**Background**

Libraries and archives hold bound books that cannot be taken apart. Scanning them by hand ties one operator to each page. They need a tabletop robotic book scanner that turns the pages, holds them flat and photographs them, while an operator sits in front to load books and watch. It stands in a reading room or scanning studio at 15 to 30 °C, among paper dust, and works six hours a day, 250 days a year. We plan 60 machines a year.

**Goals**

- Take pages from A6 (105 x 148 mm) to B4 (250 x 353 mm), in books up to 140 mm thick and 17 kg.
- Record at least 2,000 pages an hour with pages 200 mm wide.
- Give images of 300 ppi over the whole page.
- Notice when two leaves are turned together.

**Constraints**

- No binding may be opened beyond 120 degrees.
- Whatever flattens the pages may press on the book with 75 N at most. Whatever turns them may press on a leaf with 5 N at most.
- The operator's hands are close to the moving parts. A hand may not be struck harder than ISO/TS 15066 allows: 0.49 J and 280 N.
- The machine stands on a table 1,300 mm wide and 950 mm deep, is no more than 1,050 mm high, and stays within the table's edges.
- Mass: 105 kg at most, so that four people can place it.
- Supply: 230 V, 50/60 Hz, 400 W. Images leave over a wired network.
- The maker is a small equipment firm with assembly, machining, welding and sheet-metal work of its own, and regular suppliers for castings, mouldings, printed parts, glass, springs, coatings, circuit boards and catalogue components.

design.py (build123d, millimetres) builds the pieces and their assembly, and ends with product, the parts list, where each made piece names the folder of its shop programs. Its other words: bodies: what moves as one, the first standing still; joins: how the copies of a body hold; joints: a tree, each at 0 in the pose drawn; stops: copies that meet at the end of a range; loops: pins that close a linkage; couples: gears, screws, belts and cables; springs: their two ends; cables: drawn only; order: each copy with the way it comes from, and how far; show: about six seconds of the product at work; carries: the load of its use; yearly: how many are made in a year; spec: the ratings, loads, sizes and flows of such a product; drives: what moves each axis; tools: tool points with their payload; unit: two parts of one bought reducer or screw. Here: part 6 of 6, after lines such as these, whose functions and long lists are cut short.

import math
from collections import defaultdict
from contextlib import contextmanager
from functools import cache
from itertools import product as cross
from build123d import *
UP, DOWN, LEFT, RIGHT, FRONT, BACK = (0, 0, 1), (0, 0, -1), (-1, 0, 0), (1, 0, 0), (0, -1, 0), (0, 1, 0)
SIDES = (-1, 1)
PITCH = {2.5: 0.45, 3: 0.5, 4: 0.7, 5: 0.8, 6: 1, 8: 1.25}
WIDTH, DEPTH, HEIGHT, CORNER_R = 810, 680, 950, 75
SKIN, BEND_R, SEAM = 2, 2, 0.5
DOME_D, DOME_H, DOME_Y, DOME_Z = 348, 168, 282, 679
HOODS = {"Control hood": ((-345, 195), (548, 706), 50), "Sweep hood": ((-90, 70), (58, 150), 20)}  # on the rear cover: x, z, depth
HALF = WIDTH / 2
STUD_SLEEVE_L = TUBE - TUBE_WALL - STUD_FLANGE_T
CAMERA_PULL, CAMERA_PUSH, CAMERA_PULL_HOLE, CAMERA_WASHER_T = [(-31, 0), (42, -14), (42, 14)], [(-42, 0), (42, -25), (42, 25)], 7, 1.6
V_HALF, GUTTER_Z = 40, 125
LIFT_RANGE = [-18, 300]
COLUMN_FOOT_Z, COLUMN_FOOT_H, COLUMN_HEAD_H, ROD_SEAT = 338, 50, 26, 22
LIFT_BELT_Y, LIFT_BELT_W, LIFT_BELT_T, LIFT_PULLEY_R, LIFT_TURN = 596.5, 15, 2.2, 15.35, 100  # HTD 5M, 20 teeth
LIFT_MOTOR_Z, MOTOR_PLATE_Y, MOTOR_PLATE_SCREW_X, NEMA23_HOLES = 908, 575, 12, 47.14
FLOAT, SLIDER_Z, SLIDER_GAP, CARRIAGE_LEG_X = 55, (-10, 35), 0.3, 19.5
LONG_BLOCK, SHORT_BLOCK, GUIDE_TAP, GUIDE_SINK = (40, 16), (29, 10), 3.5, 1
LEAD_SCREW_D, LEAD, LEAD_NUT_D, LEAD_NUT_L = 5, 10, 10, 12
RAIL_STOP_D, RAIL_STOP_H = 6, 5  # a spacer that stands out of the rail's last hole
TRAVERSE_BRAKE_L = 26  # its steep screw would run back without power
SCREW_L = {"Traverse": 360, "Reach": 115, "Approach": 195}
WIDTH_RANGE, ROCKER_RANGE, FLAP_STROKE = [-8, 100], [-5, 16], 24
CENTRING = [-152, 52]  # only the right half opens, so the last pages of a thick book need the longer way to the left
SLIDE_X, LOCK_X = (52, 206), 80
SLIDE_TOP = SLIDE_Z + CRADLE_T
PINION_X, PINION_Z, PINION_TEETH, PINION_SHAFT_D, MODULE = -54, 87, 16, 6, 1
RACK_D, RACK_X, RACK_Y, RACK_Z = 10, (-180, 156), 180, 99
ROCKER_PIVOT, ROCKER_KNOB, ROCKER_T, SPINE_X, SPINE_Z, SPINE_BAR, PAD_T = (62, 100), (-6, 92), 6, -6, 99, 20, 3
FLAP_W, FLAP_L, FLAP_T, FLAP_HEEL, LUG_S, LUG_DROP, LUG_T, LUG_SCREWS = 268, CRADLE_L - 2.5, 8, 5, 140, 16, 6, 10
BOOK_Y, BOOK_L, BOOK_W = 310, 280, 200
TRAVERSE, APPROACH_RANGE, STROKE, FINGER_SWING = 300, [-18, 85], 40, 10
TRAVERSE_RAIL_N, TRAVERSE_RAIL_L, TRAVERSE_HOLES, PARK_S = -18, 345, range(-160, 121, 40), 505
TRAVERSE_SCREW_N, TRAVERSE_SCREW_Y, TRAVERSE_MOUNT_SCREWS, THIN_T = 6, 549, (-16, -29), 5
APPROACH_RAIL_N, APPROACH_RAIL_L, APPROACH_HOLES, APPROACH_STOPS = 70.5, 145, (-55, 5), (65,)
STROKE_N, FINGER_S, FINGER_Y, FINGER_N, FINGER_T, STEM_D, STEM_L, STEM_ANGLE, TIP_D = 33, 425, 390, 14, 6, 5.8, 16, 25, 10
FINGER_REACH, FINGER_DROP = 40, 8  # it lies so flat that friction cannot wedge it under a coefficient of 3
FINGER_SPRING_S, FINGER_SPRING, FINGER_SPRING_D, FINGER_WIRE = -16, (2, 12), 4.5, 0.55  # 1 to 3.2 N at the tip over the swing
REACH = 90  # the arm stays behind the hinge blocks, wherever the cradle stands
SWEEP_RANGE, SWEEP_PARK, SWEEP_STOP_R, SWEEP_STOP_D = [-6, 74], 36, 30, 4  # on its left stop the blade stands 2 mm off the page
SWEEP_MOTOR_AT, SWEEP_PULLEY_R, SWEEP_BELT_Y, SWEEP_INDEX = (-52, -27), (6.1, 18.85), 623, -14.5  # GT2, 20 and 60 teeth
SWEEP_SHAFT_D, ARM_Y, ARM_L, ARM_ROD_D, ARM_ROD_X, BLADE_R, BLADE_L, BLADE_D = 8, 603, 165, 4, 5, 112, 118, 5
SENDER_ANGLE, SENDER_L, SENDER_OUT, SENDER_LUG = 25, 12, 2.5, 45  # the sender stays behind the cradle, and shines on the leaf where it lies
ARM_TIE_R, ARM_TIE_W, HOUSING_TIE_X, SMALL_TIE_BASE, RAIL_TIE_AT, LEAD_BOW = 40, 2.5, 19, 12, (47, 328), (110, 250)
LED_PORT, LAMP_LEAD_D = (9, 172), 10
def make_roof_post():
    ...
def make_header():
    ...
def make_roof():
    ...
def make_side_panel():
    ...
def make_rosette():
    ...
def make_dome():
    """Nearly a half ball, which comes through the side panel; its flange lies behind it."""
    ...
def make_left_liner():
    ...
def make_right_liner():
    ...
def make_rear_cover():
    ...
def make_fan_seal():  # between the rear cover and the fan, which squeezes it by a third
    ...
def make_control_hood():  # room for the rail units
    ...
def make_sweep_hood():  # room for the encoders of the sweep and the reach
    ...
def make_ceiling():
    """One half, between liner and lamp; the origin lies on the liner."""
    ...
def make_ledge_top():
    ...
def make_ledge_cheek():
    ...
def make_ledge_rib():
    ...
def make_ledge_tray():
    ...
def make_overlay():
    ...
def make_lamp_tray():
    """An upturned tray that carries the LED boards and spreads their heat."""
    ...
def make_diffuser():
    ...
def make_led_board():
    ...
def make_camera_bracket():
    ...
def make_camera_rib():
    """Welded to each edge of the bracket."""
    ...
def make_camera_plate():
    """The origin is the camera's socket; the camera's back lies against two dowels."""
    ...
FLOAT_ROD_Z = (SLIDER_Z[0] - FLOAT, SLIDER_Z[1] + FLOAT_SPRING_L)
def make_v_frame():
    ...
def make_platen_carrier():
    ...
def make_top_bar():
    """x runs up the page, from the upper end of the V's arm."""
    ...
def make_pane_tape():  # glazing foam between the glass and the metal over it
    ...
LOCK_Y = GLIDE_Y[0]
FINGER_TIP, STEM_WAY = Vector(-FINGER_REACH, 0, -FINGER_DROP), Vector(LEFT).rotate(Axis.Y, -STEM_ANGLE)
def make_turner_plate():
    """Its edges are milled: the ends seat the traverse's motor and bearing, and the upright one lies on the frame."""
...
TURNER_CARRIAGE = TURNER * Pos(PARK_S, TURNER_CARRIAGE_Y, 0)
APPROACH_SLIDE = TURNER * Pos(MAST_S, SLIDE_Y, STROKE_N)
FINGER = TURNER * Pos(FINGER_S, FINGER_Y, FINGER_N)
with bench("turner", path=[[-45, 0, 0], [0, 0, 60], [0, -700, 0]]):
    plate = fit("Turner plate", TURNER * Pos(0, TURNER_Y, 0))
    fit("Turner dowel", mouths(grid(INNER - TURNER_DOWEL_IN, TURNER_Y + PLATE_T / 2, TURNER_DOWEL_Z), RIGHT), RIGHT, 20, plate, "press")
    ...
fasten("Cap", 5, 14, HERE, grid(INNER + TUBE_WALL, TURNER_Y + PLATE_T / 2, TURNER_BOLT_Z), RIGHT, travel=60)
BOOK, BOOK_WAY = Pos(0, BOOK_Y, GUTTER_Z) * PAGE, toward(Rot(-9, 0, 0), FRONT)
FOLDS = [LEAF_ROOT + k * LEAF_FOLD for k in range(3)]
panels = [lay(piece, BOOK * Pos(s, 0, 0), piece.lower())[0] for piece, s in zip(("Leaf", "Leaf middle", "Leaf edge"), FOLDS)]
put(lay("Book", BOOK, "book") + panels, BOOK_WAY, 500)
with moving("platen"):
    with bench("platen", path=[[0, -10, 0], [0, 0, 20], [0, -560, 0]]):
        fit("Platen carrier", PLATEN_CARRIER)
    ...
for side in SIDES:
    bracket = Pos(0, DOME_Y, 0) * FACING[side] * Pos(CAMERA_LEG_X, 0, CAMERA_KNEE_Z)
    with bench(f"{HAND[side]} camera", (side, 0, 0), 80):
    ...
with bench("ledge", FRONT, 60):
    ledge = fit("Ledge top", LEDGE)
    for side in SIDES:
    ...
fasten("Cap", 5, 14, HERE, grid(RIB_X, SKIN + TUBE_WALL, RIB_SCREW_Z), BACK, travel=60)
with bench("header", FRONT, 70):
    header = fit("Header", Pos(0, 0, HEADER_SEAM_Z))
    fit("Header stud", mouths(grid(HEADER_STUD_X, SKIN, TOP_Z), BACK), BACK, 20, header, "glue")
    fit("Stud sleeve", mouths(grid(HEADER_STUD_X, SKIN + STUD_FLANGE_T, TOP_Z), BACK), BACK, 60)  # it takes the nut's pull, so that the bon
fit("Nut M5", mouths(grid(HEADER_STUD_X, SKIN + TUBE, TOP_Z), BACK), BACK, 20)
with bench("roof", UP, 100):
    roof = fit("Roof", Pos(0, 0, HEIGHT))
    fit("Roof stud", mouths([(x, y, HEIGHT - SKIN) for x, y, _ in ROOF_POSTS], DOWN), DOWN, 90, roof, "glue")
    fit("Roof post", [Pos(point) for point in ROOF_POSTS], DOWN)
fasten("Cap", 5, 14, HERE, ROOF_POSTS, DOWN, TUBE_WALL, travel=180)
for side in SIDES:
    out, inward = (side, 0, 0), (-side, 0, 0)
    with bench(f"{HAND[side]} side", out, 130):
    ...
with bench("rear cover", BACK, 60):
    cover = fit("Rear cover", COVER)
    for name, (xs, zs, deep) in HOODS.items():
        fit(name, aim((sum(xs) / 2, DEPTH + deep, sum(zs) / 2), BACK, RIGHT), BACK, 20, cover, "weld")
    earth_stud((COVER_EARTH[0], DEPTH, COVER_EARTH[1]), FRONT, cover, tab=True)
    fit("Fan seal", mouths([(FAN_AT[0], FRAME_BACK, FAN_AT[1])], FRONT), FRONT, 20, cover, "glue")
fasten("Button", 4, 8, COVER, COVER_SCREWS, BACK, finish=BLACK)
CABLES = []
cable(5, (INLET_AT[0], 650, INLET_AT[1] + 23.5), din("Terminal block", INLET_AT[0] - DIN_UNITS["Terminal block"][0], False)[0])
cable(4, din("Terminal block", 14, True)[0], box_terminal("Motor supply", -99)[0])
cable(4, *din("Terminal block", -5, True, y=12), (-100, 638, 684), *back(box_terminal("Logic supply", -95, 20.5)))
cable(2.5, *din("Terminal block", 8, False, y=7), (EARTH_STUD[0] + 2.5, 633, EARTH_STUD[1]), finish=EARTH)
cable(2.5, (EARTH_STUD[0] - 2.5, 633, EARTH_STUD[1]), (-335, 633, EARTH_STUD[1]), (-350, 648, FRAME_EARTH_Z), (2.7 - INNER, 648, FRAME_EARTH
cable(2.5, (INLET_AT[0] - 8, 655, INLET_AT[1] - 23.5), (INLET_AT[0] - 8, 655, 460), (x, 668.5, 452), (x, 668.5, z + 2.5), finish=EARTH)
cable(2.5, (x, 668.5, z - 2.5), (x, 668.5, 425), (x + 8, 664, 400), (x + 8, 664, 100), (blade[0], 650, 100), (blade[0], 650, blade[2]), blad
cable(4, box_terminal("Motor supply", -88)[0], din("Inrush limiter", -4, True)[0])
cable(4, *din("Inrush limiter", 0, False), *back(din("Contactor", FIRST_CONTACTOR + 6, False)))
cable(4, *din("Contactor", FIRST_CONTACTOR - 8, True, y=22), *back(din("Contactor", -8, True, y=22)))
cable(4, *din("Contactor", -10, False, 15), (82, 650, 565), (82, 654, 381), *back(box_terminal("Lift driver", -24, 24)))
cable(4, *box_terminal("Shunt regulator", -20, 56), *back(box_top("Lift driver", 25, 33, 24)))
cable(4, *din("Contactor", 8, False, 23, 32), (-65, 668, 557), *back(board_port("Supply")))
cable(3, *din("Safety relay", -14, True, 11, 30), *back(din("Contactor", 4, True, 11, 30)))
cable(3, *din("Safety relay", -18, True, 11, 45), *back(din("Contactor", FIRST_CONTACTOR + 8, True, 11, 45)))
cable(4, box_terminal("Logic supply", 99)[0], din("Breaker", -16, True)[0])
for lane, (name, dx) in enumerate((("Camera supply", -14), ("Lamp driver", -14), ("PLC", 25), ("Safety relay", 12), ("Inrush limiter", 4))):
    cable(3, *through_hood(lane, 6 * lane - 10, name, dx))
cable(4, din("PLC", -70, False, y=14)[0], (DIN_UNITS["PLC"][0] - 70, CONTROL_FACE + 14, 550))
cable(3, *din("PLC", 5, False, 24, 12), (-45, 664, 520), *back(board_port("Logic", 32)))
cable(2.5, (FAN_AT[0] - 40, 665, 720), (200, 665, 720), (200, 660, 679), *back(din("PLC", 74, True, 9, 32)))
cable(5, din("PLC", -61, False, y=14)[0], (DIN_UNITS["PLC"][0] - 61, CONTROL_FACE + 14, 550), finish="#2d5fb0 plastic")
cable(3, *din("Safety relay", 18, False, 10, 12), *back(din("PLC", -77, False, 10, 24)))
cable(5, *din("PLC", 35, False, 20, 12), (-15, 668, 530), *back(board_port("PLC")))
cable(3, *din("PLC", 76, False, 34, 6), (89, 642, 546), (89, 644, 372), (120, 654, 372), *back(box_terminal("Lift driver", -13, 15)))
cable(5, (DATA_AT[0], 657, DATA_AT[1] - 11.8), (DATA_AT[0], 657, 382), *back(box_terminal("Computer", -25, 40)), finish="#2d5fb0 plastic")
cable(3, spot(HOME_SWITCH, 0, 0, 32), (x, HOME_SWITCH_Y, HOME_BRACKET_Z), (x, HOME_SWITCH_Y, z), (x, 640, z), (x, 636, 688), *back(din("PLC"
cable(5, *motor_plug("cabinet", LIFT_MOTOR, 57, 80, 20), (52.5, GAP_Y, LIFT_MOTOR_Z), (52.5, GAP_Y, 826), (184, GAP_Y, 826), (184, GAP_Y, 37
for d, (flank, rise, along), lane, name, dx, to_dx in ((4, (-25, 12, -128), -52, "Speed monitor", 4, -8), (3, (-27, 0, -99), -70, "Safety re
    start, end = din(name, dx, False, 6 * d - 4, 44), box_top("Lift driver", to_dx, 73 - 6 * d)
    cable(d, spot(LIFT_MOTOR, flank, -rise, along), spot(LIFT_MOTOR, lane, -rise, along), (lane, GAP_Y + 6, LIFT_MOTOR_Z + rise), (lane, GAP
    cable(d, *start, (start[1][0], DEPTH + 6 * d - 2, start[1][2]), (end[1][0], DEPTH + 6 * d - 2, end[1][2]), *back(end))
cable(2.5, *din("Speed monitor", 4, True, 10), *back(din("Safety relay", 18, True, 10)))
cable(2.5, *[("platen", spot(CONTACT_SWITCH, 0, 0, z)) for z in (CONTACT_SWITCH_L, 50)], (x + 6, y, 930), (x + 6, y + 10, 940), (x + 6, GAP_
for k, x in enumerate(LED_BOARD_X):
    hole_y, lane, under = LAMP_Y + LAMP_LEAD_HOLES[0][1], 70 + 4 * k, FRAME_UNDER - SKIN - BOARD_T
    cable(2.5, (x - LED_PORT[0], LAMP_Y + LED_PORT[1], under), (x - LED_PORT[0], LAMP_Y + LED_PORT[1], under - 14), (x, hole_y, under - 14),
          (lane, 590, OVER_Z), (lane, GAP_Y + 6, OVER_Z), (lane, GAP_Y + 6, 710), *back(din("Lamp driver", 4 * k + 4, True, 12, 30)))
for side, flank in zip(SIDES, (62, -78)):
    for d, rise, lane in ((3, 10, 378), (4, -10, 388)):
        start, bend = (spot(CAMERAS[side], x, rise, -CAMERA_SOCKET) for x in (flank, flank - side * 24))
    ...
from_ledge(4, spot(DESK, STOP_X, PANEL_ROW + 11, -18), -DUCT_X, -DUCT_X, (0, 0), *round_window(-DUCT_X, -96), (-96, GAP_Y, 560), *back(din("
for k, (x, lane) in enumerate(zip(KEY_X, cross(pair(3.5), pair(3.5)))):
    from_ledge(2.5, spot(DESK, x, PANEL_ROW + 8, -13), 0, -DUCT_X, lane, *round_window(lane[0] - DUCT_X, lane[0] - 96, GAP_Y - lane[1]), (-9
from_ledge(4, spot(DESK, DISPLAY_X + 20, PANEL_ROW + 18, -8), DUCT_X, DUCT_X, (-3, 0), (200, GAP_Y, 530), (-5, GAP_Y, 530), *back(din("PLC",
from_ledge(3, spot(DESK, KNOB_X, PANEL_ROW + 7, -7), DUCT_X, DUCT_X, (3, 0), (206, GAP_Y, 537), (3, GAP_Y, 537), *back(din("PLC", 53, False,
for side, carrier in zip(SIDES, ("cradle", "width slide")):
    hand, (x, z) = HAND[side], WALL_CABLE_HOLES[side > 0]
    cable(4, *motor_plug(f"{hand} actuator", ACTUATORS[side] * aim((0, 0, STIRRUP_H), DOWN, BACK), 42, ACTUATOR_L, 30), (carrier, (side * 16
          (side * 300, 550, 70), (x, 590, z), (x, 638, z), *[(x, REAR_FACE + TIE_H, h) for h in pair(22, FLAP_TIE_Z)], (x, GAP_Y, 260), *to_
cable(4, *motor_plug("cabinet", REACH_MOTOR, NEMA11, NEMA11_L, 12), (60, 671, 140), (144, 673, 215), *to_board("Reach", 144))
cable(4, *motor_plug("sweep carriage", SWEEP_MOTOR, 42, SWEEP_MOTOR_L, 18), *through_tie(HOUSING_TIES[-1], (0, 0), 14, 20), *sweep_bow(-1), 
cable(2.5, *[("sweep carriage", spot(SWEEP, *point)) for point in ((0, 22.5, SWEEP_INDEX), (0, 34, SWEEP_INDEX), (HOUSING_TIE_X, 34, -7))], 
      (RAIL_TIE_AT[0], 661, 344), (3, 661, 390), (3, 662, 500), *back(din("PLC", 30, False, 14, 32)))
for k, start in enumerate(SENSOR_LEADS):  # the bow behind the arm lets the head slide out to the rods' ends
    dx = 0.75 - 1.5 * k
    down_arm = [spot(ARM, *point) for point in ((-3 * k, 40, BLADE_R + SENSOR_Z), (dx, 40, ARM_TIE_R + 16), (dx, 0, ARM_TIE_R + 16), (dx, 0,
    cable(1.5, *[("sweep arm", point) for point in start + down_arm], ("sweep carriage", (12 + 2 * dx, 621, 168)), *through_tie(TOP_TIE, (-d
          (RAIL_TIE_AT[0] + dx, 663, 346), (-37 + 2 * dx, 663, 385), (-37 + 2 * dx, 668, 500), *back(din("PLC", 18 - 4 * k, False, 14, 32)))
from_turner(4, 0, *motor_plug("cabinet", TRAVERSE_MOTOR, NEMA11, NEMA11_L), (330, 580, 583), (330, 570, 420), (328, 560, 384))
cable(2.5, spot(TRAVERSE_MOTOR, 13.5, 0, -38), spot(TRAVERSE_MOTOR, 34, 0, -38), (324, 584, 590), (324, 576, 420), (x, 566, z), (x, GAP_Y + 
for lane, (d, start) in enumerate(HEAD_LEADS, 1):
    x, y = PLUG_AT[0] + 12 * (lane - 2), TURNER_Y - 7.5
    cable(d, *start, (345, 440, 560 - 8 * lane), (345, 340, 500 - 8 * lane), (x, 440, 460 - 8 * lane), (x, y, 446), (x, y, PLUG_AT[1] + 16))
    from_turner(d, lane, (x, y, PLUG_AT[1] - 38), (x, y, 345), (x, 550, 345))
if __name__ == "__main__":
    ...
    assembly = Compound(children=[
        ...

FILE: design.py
        *[place * make_belt(SWEEP_PULLEY_R[1], SWEEP_PULLEY_R[0], math.hypot(*SWEEP_MOTOR_AT), 6, 0.8) for place in PLACES["Sweep belt"]],  # Sweep belt
        *[place * make_dowel(4, 45) for place in PLACES["Sweep stop"]],  # Sweep stop
        *[place * make_cable_tie(SMALL_TIE_BASE) for place in PLACES["Small cable tie"]],  # Small cable tie
        *[place * make_arm_hub() for place in PLACES["Arm hub"]],  # Arm hub
        *[place * make_arm_rod() for place in PLACES["Arm rod"]],  # Arm rod
        *[place * make_arm_tie() for place in PLACES["Arm tie"]],  # Arm tie
        *[place * make_arm_head() for place in PLACES["Arm head"]],  # Arm head
        *[place * make_blade() for place in PLACES["Blade"]],  # Blade
        *[place * make_leaf_sensor() for place in PLACES["Leaf sensor"]],  # Leaf sensor
        *[place * make_barrel(4, SENDER_L) for place in PLACES["Leaf sender"]],  # Leaf sender
        *[place * make_set_screw(4, 5) for place in PLACES["Set screw M4x5"]],  # Set screw M4x5
        *[place * make_ring(3.2, RAIL_STOP_D - 0.05, RAIL_STOP_H) for place in PLACES["Rail stop"]],  # Rail stop
        *[place * make_button_screw(3, 12) for place in PLACES["Button screw M3x12"]],  # Button screw M3x12
        *[place * make_reach_bracket() for place in PLACES["Reach bracket"]],  # Reach bracket
        *[place * make_screw_motor() for place in PLACES["Reach motor"]],  # Reach motor
        *[place * make_lead_screw(SCREW_L["Reach"]) for place in PLACES["Reach screw"]],  # Reach screw
        *[place * make_ring(LEAD_SCREW_D + 0.06, LEAD_NUT_D, LEAD_NUT_L) for place in PLACES["Reach nut"]],  # Reach nut
        *[place * make_button_screw(2.5, 6) for place in PLACES["Button screw M2.5x6"]],  # Button screw M2.5x6
        *[place * make_cap_screw(4, 8) for place in PLACES["Cap screw M4x8"]],  # Cap screw M4x8
        *[place * make_set_screw(3, 6) for place in PLACES["Set screw M3x6"]],  # Set screw M3x6
        *[place * make_light_grid() for place in PLACES["Light grid"]],  # Light grid
        *[place * make_left_liner() for place in PLACES["Left liner"]],  # Left liner
        *[place * make_right_liner() for place in PLACES["Right liner"]],  # Right liner
        *[place * make_ceiling() for place in PLACES["Ceiling"]],  # Ceiling
        *[place * make_lamp_tray() for place in PLACES["Lamp tray"]],  # Lamp tray
        *[place * make_clinch_nut(3, 6.3, 1.5) for place in PLACES["Clinch nut M3"]],  # Clinch nut M3
        *[place * make_grommet(LAMP_LEAD_D) for place in PLACES["Lamp grommet"]],  # Lamp grommet
        *[place * make_led_board() for place in PLACES["LED board"]],  # LED board
        *[place * make_lamp_spacer() for place in PLACES["Lamp spacer"]],  # Lamp spacer
        *[place * make_diffuser() for place in PLACES["Diffuser"]],  # Diffuser
        *[place * make_button_screw(3, 8) for place in PLACES["Button screw M3x8"]],  # Button screw M3x8
        *[place * make_turner_plate() for place in PLACES["Turner plate"]],  # Turner plate
        *[place * make_dowel(4, 12) for place in PLACES["Turner dowel"]],  # Turner dowel
        *[place * make_rail(TRAVERSE_RAIL_L, TRAVERSE_HOLES) for place in PLACES["Traverse rail"]],  # Traverse rail
        *[place * make_guide_block(*LONG_BLOCK) for place in PLACES["Traverse block"]],  # Traverse block
        *[place * make_turner_carriage() for place in PLACES["Turner carriage"]],  # Turner carriage
        *[place * make_nut_block() for place in PLACES["Nut block"]],  # Nut block
        *[place * make_screw_anchor() for place in PLACES["Screw anchor"]],  # Screw anchor
        *[place * make_cap_screw(3, 12) for place in PLACES["Cap screw M3x12"]],  # Cap screw M3x12
        *[place * make_rail(APPROACH_RAIL_L, APPROACH_HOLES + APPROACH_STOPS) for place in PLACES["Approach rail"]],  # Approach rail
        *[place * make_guide_block(*SHORT_BLOCK) for place in PLACES["Approach block"]],  # Approach block
        *[place * make_traverse_mount() for place in PLACES["Traverse mount"]],  # Traverse mount
        *[place * make_screw_motor(TRAVERSE_BRAKE_L) for place in PLACES["Traverse motor"]],  # Traverse motor
        *[place * make_lead_screw(SCREW_L["Traverse"]) for place in PLACES["Traverse screw"]],  # Traverse screw
        *[place * make_ring(LEAD_SCREW_D + 0.06, LEAD_NUT_D, LEAD_NUT_L) for place in PLACES["Traverse nut"]],  # Traverse nut
        *[place * make_button_screw(2.5, 8) for place in PLACES["Button screw M2.5x8"]],  # Button screw M2.5x8
        *[place * make_traverse_end() for place in PLACES["Traverse end"]],  # Traverse end
        *[place * make_ring(LEAD_SCREW_D + 0.06, 7, THIN_T) for place in PLACES["Screw bush"]],  # Screw bush
        *[place * make_set_screw(3, 5) for place in PLACES["Set screw M3x5"]],  # Set screw M3x5

        *[place * make_approach_slide() for place in PLACES["Approach slide"]],  # Approach slide
        *[place * make_cap_screw(3, 6) for place in PLACES["Cap screw M3x6"]],  # Cap screw M3x6
        *[place * make_outrigger() for place in PLACES["Outrigger"]],  # Outrigger
        *[place * make_approach_motor() for place in PLACES["Approach motor"]],  # Approach motor
        *[place * make_barrel(LEAD_SCREW_D, SCREW_L["Approach"]) for place in PLACES["Approach screw"]],  # Approach screw
        *[place * make_cap_screw(2.5, 10) for place in PLACES["Cap screw M2.5x10"]],  # Cap screw M2.5x10
        *[place * make_stroke_mount() for place in PLACES["Stroke mount"]],  # Stroke mount
        *[place * make_stroke_motor() for place in PLACES["Stroke motor"]],  # Stroke motor
        *[place * make_stroke_rod() for place in PLACES["Stroke rod"]],  # Stroke rod
        *[place * make_cap_screw(2.5, 8) for place in PLACES["Cap screw M2.5x8"]],  # Cap screw M2.5x8
        *[place * make_nut(4, 7, 3.2) for place in PLACES["Nut M4"]],  # Nut M4
        *[place * make_knuckle() for place in PLACES["Knuckle"]],  # Knuckle
        *[place * make_finger_spring() for place in PLACES["Finger spring"]],  # Finger spring
        *[place * make_finger() for place in PLACES["Finger"]],  # Finger
        *[place * make_magnet() for place in PLACES["Magnet"]],  # Magnet
        *[place * make_finger_tip() for place in PLACES["Finger tip"]],  # Finger tip
        *[place * make_dowel(3, 14) for place in PLACES["Finger pin"]],  # Finger pin
        *[place * make_set_screw(6, 12) for place in PLACES["Set screw M6x12"]],  # Set screw M6x12
        *[place * make_barrel(4, 10) for place in PLACES["Hall sensor"]],  # Hall sensor
        *[place * make_turner_socket() for place in PLACES["Turner socket"]],  # Turner socket
        *[place * make_turner_plug() for place in PLACES["Turner plug"]],  # Turner plug
        *[place * make_cap_screw(3, 25) for place in PLACES["Cap screw M3x25"]],  # Cap screw M3x25
        *[place * make_cap_screw(5, 14) for place in PLACES["Cap screw M5x14"]],  # Cap screw M5x14
        *[place * make_book() for place in PLACES["Book"]],  # Book
        *[place * make_leaf(LEAF_FOLD) for place in PLACES["Leaf"]],  # Leaf
        *[place * make_leaf(LEAF_FOLD) for place in PLACES["Leaf middle"]],  # Leaf middle
        *[place * make_leaf(BOOK_W - FOLDS[2]) for place in PLACES["Leaf edge"]],  # Leaf edge
        *[place * make_platen_carrier() for place in PLACES["Platen carrier"]],  # Platen carrier
        *[place * make_top_bar() for place in PLACES["Top bar"]],  # Top bar
        *[place * make_countersunk_screw(3, 20) for place in PLACES["Countersunk screw M3x20"]],  # Countersunk screw M3x20
        *[place * make_v_frame() for place in PLACES["V frame"]],  # V frame
        *[place * make_pane_tape() for place in PLACES["Pane tape"]],  # Pane tape
        *[place * make_pane() for place in PLACES["Pane"]],  # Pane
        *[place * make_camera_bracket() for place in PLACES["Camera bracket"]],  # Camera bracket
        *[place * make_camera_rib() for place in PLACES["Camera rib"]],  # Camera rib
        *[place * make_set_screw(4, 16) for place in PLACES["Set screw M4x16"]],  # Set screw M4x16
        *[place * make_camera_plate() for place in PLACES["Camera plate"]],  # Camera plate
        *[place * make_dowel(4, 10) for place in PLACES["Camera dowel"]],  # Camera dowel
        *[place * make_ring(4.3, 12, CAMERA_WASHER_T) for place in PLACES["Camera washer"]],  # Camera washer
        *[place * make_camera() for place in PLACES["Camera"]],  # Camera
        *[place * make_cap_screw(6.35, 9.5) for place in PLACES["Camera screw"]],  # Camera screw
        *[place * make_button_screw(4, 10) for place in PLACES["Button screw M4x10"]],  # Button screw M4x10
        *[place * make_ledge_top() for place in PLACES["Ledge top"]],  # Ledge top
        *[place * make_ledge_cheek() for place in PLACES["Ledge cheek"]],  # Ledge cheek
        *[place * make_overlay() for place in PLACES["Overlay"]],  # Overlay
        *[place * make_key() for place in PLACES["Key"]],  # Key
        *[place * make_nut(16, 19, 3) for place in PLACES["Key nut"]],  # Key nut
        *[place * make_stop_switch() for place in PLACES["Stop switch"]],  # Stop switch
        *[place * make_stop_button() for place in PLACES["Stop button"]],  # Stop button
        *[place * make_nut(22, 26, 4) for place in PLACES["Stop nut"]],  # Stop nut
        *[place * make_display() for place in PLACES["Display"]],  # Display
        *[place * make_encoder() for place in PLACES["Encoder"]],  # Encoder
        *[place * make_nut(7, 10, 2) for place in PLACES["Encoder nut"]],  # Encoder nut
        *[place * make_jog_knob() for place in PLACES["Jog knob"]],  # Jog knob
        *[place * make_ledge_rib() for place in PLACES["Ledge rib"]],  # Ledge rib
        *[place * make_ledge_tray() for place in PLACES["Ledge tray"]],  # Ledge tray
        *[place * make_header() for place in PLACES["Header"]],  # Header
        *[place * make_bonding_stud(50) for place in PLACES["Header stud"]],  # Header stud
        *[place * make_ring(5.3, 10, STUD_SLEEVE_L) for place in PLACES["Stud sleeve"]],  # Stud sleeve
        *[place * make_roof() for place in PLACES["Roof"]],  # Roof
        *[place * make_bonding_stud(12) for place in PLACES["Roof stud"]],  # Roof stud
        *[place * make_roof_post() for place in PLACES["Roof post"]],  # Roof post
        *[place * make_side_panel() for place in PLACES["Side panel"]],  # Side panel
        *[place * make_dome() for place in PLACES["Dome"]],  # Dome
        *[place * make_rosette() for place in PLACES["Rosette"]],  # Rosette
        *[place * make_countersunk_screw(4, 12) for place in PLACES["Countersunk screw M4x12 black"]],  # Countersunk screw M4x12 black
        *[place * make_rear_cover() for place in PLACES["Rear cover"]],  # Rear cover
        *[place * make_control_hood() for place in PLACES["Control hood"]],  # Control hood
        *[place * make_sweep_hood() for place in PLACES["Sweep hood"]],  # Sweep hood
        *[place * make_earth_tab() for place in PLACES["Earth tab"]],  # Earth tab
        *[place * make_fan_seal() for place in PLACES["Fan seal"]],  # Fan seal
        *[place * make_fan() for place in PLACES["Fan"]],  # Fan
        *[place * make_button_screw(4, 35) for place in PLACES["Button screw M4x35 black"]],  # Button screw M4x35 black
        *[place * make_mains_inlet() for place in PLACES["Mains inlet"]],  # Mains inlet
        *[place * make_data_socket() for place in PLACES["Data socket"]],  # Data socket
        *[place * make_button_screw(3, 10) for place in PLACES["Button screw M3x10"]],  # Button screw M3x10
        *[place * make_nut(3, 5.5, 2.4) for place in PLACES["Nut M3"]],  # Nut M3
    ])

UP_FIRST = {"lift": LIFT_RANGE[1]}
PINION_MM = math.pi * MODULE * PINION_TEETH / 360
BOOK_KG = 17
PUSH = 35
TOUCH = LEAF_N[1] - (FINGER_N - FINGER_DROP - TIP_D / 2)


def buckle(stroke):
    """The leaf's edge goes with the finger, and its other two panels rise."""
    rise = math.degrees(math.acos(1 - stroke / (2 * LEAF_FOLD)))
    return {"stroke": stroke, "leaf": rise, "leaf crest": -2 * rise, "leaf foot": rise}


def joint(name, kind, on, moves, at, axis, **more):
    return {"name": name, "type": kind, "on": on, "moves": moves, "at": list(at), "axis": list(axis), **more}


def flap_joints(side, carrier):
    hand = HAND[side]
    return [joint(f"{hand} flap", "hinge", carrier, f"{hand} flap", spot(FLAPS[side], 0, 0, 0), (0, -side, 0)),
            joint(f"{hand} swivel", "hinge", carrier, f"{hand} actuator", PIVOT[side], BACK),
            joint(f"{hand} prop", "slide", f"{hand} actuator", f"{hand} rod", CLEVIS[side], toward(ACTUATORS[side], UP), range=[-FLAP_STROKE, FLAP_STROKE], after=UP_FIRST)]


product = {
    "name": "Robotic book scanner",
    "yearly": 60,
    "pieces": PIECES,
    "bodies": BODIES,
    "joins": JOINS,
    "joints": [
        joint("lift", "slide", "cabinet", "belt slider", spot(CARRIAGE, 0, 0, 0), UP, range=LIFT_RANGE),
        joint("float", "slide", "belt slider", "platen", FLOAT_ROD.position, UP, range=[0, FLOAT]),
        joint("lift pulley", "hinge", "cabinet", "lift pulley", (0, LIFT_BELT_Y, LIFT_MOTOR_Z), FRONT),
        joint("lift idler", "hinge", "cabinet", "lift idler", (0, LIFT_BELT_Y, COLUMN_FOOT_Z), FRONT),
        joint("centring", "slide", "cabinet", "cradle", spot(CRADLE_BASE, 0, 0, 0), RIGHT, range=CENTRING, after=UP_FIRST, holds_by=["Drag plunger-1", "Floor-1"]),
        joint("width knob", "hinge", "cradle", "width knob", spot(PINION_AXIS, 0, 0, 0), BACK, range=[round(v / PINION_MM, 1) for v in WIDTH_RANGE], after={**UP_FIRST, "width lock": 60}),
        joint("width", "slide", "cradle", "width slide", spot(CRADLE, 0, 0, RACK_Z), RIGHT, holds_by=["Width lever-1", "Width slide-1"]),
        joint("width lock", "screw", "width slide", "width lever", spot(CRADLE, LOCK_X, LOCK_Y, SLIDE_TOP), UP, pitch=PITCH[6], range=[0, 10 * 360], comes_out=True),
        joint("spine height", "hinge", "width slide", "spine rocker", spot(ROCKER, 0, 0, 0), BACK, range=ROCKER_RANGE, after={**UP_FIRST, "spine lock": 180}, holds_by=["Spine knob-1", "Right front block-1"]),
        joint("spine lock", "screw", "spine rocker", "spine knob", SPINE_KNOB.position, FRONT, pitch=PITCH[6], range=[0, 9 * 360], comes_out=True),
        *flap_joints(-1, "cradle"),
        *flap_joints(1, "width slide"),
        joint("book", "slide", "cradle", "book", BOOK.position, BOOK_WAY, range=[0, 600], after=UP_FIRST, loose=True),
        joint("leaf", "hinge", "book", "leaf", spot(BOOK, LEAF_ROOT, 0, LEAF_N[1]), FRONT, range=[0, 2 * V_HALF], after=UP_FIRST, flexes="Leaf-1", holds_by="load"),
        joint("leaf crest", "hinge", "leaf", "leaf middle", spot(BOOK, FOLDS[1], 0, LEAF_N[0]), FRONT, range=[-2 * V_HALF, 0], after={**UP_FIRST, "leaf": 2 * V_HALF}, flexes="Leaf middle-1", holds_by="load"),
        joint("leaf foot", "hinge", "leaf middle", "leaf edge", spot(BOOK, FOLDS[2], 0, LEAF_N[1]), FRONT, range=[0, V_HALF], after=UP_FIRST, flexes="Leaf edge-1", holds_by="load"),

        joint("traverse", "slide", "cabinet", "turner carriage", TURNER_CARRIAGE.position, DOWN_PAGE, range=[0, TRAVERSE], after=UP_FIRST),
        joint("traverse screw", "hinge", "cabinet", "traverse screw", TRAVERSE_MOTOR.position, DOWN_PAGE),
        joint("approach", "slide", "turner carriage", "approach slide", APPROACH_SLIDE.position, OFF_PAGE, range=APPROACH_RANGE, after=UP_FIRST),  # the nut turns inside the motor, which climbs its screw
        joint("stroke", "slide", "approach slide", "knuckle", FINGER.position, DOWN_PAGE, range=[0, STROKE], after=UP_FIRST),
        joint("fingertip", "hinge", "knuckle", "finger", FINGER.position, BACK, range=[0, FINGER_SWING], after=UP_FIRST),
        joint("reach", "slide", "cabinet", "sweep carriage", SWEEP_FOOT.position, FRONT, range=[0, REACH], after=UP_FIRST),
        joint("reach screw", "hinge", "cabinet", "reach screw", REACH_MOTOR.position, FRONT),
        joint("sweep", "hinge", "sweep carriage", "sweep arm", SWEEP.position, FRONT, range=SWEEP_RANGE, after=UP_FIRST),
        joint("sweep pulley", "hinge", "sweep carriage", "sweep pulley", SWEEP_MOTOR.position, FRONT),
    ],
    "loops": [{"between": [f"{HAND[side]} rod", f"{HAND[side]} flap"], "at": list(CLEVIS[side]), "axis": BACK} for side in SIDES],
    "couples": [
        {"follows": "lift pulley", "drive": "lift", "ratio": 360 / LIFT_TURN, "between": ["Lift pulley-1", "Belt clamp-1"], "belt": "Lift belt-1"},
        {"follows": "lift idler", "drive": "lift pulley", "between": ["Idler wheel-1", "Lift pulley-1"], "belt": "Lift belt-1"},
        {"follows": "width", "drive": "width knob", "ratio": PINION_MM, "between": ["Rack-1", "Pinion-1"]},
        {"follows": "traverse screw", "drive": "traverse", "ratio": -360 / LEAD, "between": ["Traverse screw-1", "Traverse nut-1"], "unit": True},
        {"follows": "reach screw", "drive": "reach", "ratio": -360 / LEAD, "between": ["Reach screw-1", "Reach nut-1"], "unit": True},
        {"follows": "sweep pulley", "drive": "sweep", "between": ["Small sweep pulley-1", "Large sweep pulley-1"], "belt": "Sweep belt-1"},
    ],
    "stops": [
        *[{"joint": "lift", "at": at, "between": ["Carriage-1", buffer]} for at, buffer in zip(LIFT_RANGE, ("Lower buffer-1", "Upper buffer-1"))],
        *[{"joint": "float", "at": at, "between": ["Carriage-1", "Belt slider-1"]} for at in (0, FLOAT)],
        *[{"joint": f"{HAND[side]} prop", "at": FLAP_STROKE, "between": [f"Tail nut-{k}", f"Flap motor-{k}"]} for side, k in FLAP_COPY.items()],
        *[{"joint": "traverse", "at": at, "between": ["Turner carriage-1", end]} for at, end in ((0, "Traverse mount-1"), (TRAVERSE, "Traverse end-1"))],
        *[{"joint": "approach", "at": at, "between": copies} for at, copies in zip(APPROACH_RANGE, (["Approach slide-1", "Screw anchor-1"], ["Approach block-1", "Rail stop-3"]))],
        *[{"joint": "reach", "at": at, "between": ["Reach block-1", f"Rail stop-{k}"]} for k, at in enumerate((REACH, 0), 1)],
        *[{"joint": "centring", "at": at, "between": ["Cradle base-1", f"Stop post-{k}"]} for k, at in enumerate(CENTRING, 1)],
        *[{"joint": "width knob", "at": round(v / PINION_MM, 1), "between": ["Clamp shoe-1", "Cradle base-1"]} for v in WIDTH_RANGE],
        *[{"joint": "spine height", "at": v, "between": ["Spine knob-1", "Right front block-1"]} for v in ROCKER_RANGE],
        *[{"joint": "sweep", "at": at, "between": [f"Arm rod-{k}", f"Sweep stop-{k}"]} for k, at in enumerate(SWEEP_RANGE[::-1], 1)],
        *[{"joint": "fingertip", "at": v, "between": ["Finger-1", "Knuckle-1"]} for v in (0, FINGER_SWING)],
    ],
    "springs": [
        {"copy": "Finger spring-1", "from": ["finger", spot(FINGER, FINGER_SPRING_S, 0, FINGER_SPRING[0])], "to": ["knuckle", spot(FINGER, FINGER_SPRING_S, 0, FINGER_SPRING[1])]},
        {"copy": "Float spring-1", "from": ["belt slider", spot(FLOAT_ROD, 0, 0, SLIDER_Z[1])], "to": ["platen", spot(FLOAT_ROD, 0, 0, FLOAT_ROD_Z[1])]},
    ],
    "drives": [
        {"joint": "lift", "by": ["Lift motor-1", "Lift rotor-1"], "rated": 100, "peak": 135, "speed": 275, "brake": True},  # downward; 230 upward. The speed monitor trips at 300 and 250
        *[{"joint": f"{HAND[side]} prop", "by": [f"Flap motor-{FLAP_COPY[side]}", f"Flap rod-{FLAP_COPY[side]}"], "rated": 225, "peak": 375, "speed": 15} for side in SIDES],
        {"joint": "traverse", "by": ["Traverse motor-1", "Traverse screw-1"], "rated": 18, "peak": 26, "speed": 200, "brake": True},
        {"joint": "approach", "by": ["Approach screw-1", "Approach motor-1"], "rated": 25, "peak": 40, "speed": 150},
        {"joint": "stroke", "by": ["Stroke motor-1", "Stroke rod-1"], "rated": 15, "peak": 28, "speed": 150},
        {"joint": "reach", "by": ["Reach motor-1", "Reach screw-1"], "rated": 18, "peak": 26, "speed": 250},
        {"joint": "sweep", "by": ["Sweep motor-1", "Sweep rotor-1"], "rated": 0.4, "peak": 0.6, "speed": 300},
    ],
    "tools": [
        {"on": "Finger tip-1", "at": spot(FINGER, *FINGER_TIP), "payload_kg": 0.3},
        {"on": "Blade-1", "at": spot(ARM_HEAD, 0, HEAD_T / 2 - BLADE_L, 0), "payload_kg": 0.05},
        *[{"on": f"Flap-{FLAP_COPY[side]}", "at": spot(FLAPS[side], FLAP_W / 2, 0, FLAP_T / 2 + PAD_T), "payload_kg": BOOK_KG / 2} for side in SIDES],
    ],
    # Mains 230 V 2 A: inlet with filter, fuse and two-pole switch on the fixed inlet panel, 3 x 1 mm2 to the fused terminal block and on to both supplies; earth to the
    # studs of panel and plate, and to the frame. The rear cover has only its earth lead, 570 long with a push-on plug. All of the mains lies over the lower column
    # rail and behind the control plate, where no hand comes from the chamber; the fan blows in.
    # Only safe low voltage runs in front of the rear wall, in the side walls and behind the sweep's window.
    # 48 V 7.3 A, motor supply, through the inrush limiter and both contactors in series: lift driver 5.6 A; lift motor 4 A by its power lead. The shunt regulator lies
    # across the driver's bus, behind the contactors, and holds it to 54 V: the falling platen returns 18 W and 18 J a page, against its 50 W.
    # 24 V 8.3 A, logic supply, 7 A in all, through the electronic breaker, whose channels trip before the supply limits: camera supply (8 V 3 A) 2 A; lamp driver
    # (0.55 A for three LED boards) 1 A; safety relay with light grid, speed monitor, coils and both brakes 3 A; stepper motors 4 A; and by one lead to the PLC's terminals:
    # computer 3 A; PLC, display and fan 1 A; stepper board's logic 0.5 A; sensors and keys 0.5 A.
    # Stepper board: its motor rail comes through the limiter and the contactors' second poles to seven TMC2209, one lead each with the encoder's cores to the traverse,
    # approach, stroke, reach, sweep and both flap motors. Its controller sets each driver's current over a serial line (0.7, 1 or 1.4 A to run), counts all seven 5 V
    # encoders on 5 V tolerant pins, and talks to the PLC by RS-485. Its logic input is never cut, so it keeps count while the drives are off.
    # Homing, once after switching on and with the cradle empty: lift and sweep on their switches; the other axes creep to the stop that lies away from the page, the
    # flaps to their tail nuts, at 30% of their current (8 to 12 N on the slides; the traverse climbs at 45%; a flap pulls 75 N at 20%), and halt when the encoder lags a full step.
    # PLC inputs, 10 of 16: lift and sweep home switches, contact switch, four keys, two of the jog encoder, safety relay. Its analogue inputs read the Hall sensor
    # (the finger's force) and the leaf sensor; its RS-485 ports serve the stepper board and the display. Its outputs give the lift's step and direction, light the
    # leaf sender and, fed by the safety relay, lift the traverse's brake.
    # Safety relay inputs: stop button, light grid and speed monitor. Its instant contacts drop both contactors and open both brakes' coils; the lift's brake has its
    # own lead to them, in series with the driver's brake output. Its delayed contacts open both channels of the driver's safe torque off 0.1 s later, when the brake
    # holds. It resets only if both mirror contacts have closed.
    # The PLC tells the computer by Ethernet when to fire; the cameras reach the computer by USB, and the computer the data socket.
    "cables": CABLES,
    "order": STEPS[0],
    "show": [
        {"move": {"lift": 280}, "seconds": 1.35, "steady": True},
        {"move": {"traverse": FINGER_S - FINGER_REACH - BOOK_W + 10, "approach": 10}, "seconds": 1.1},
        {"move": {"approach": TOUCH}, "seconds": 0.15},
        {"move": {"approach": TOUCH - FINGER_REACH * math.sin(math.radians(3)), "fingertip": 3}, "seconds": 0.1},
        {"move": buckle(PUSH / 4), "seconds": 0.15},
        {"move": buckle(PUSH), "seconds": 0.25},
        {"move": {"reach": REACH}, "seconds": 0.45},  # the finger holds the buckle until the blade is under it
        {"move": {"approach": 30, "fingertip": 0, "leaf": 6, "leaf crest": 0, "leaf foot": 0}, "seconds": 0.3},
        {"move": {"traverse": 0, "stroke": 0}, "seconds": 1.1},
        {"move": {"sweep": 72, "leaf": 78.5, "approach": 0}, "seconds": 0.35},
        {"move": {"reach": 0}, "seconds": 0.45},
        {"move": {"sweep": 0, "leaf": 2 * V_HALF, "left prop": -5, "right prop": -5, "centring": -6}, "seconds": 0.4},
        {"move": {"lift": 3, "centring": 0}, "seconds": 1.1, "steady": True},
        {"move": {"lift": -10, "float": 13, "left prop": 0, "right prop": 0}, "seconds": 0.4},
        {"light": True, "seconds": 0.4},
    ],
    "carries": [{"on": ["Flap-1", "Flap-2", "Spine bar-1"], "newtons": 10 * BOOK_KG}],
    "spec": {"size": [2 * (HALF + DOME_H - SKIN), 780 + HOODS["Control hood"][2], HEIGHT], "grams": 87000, "volts": 230, "watts": 400},
}
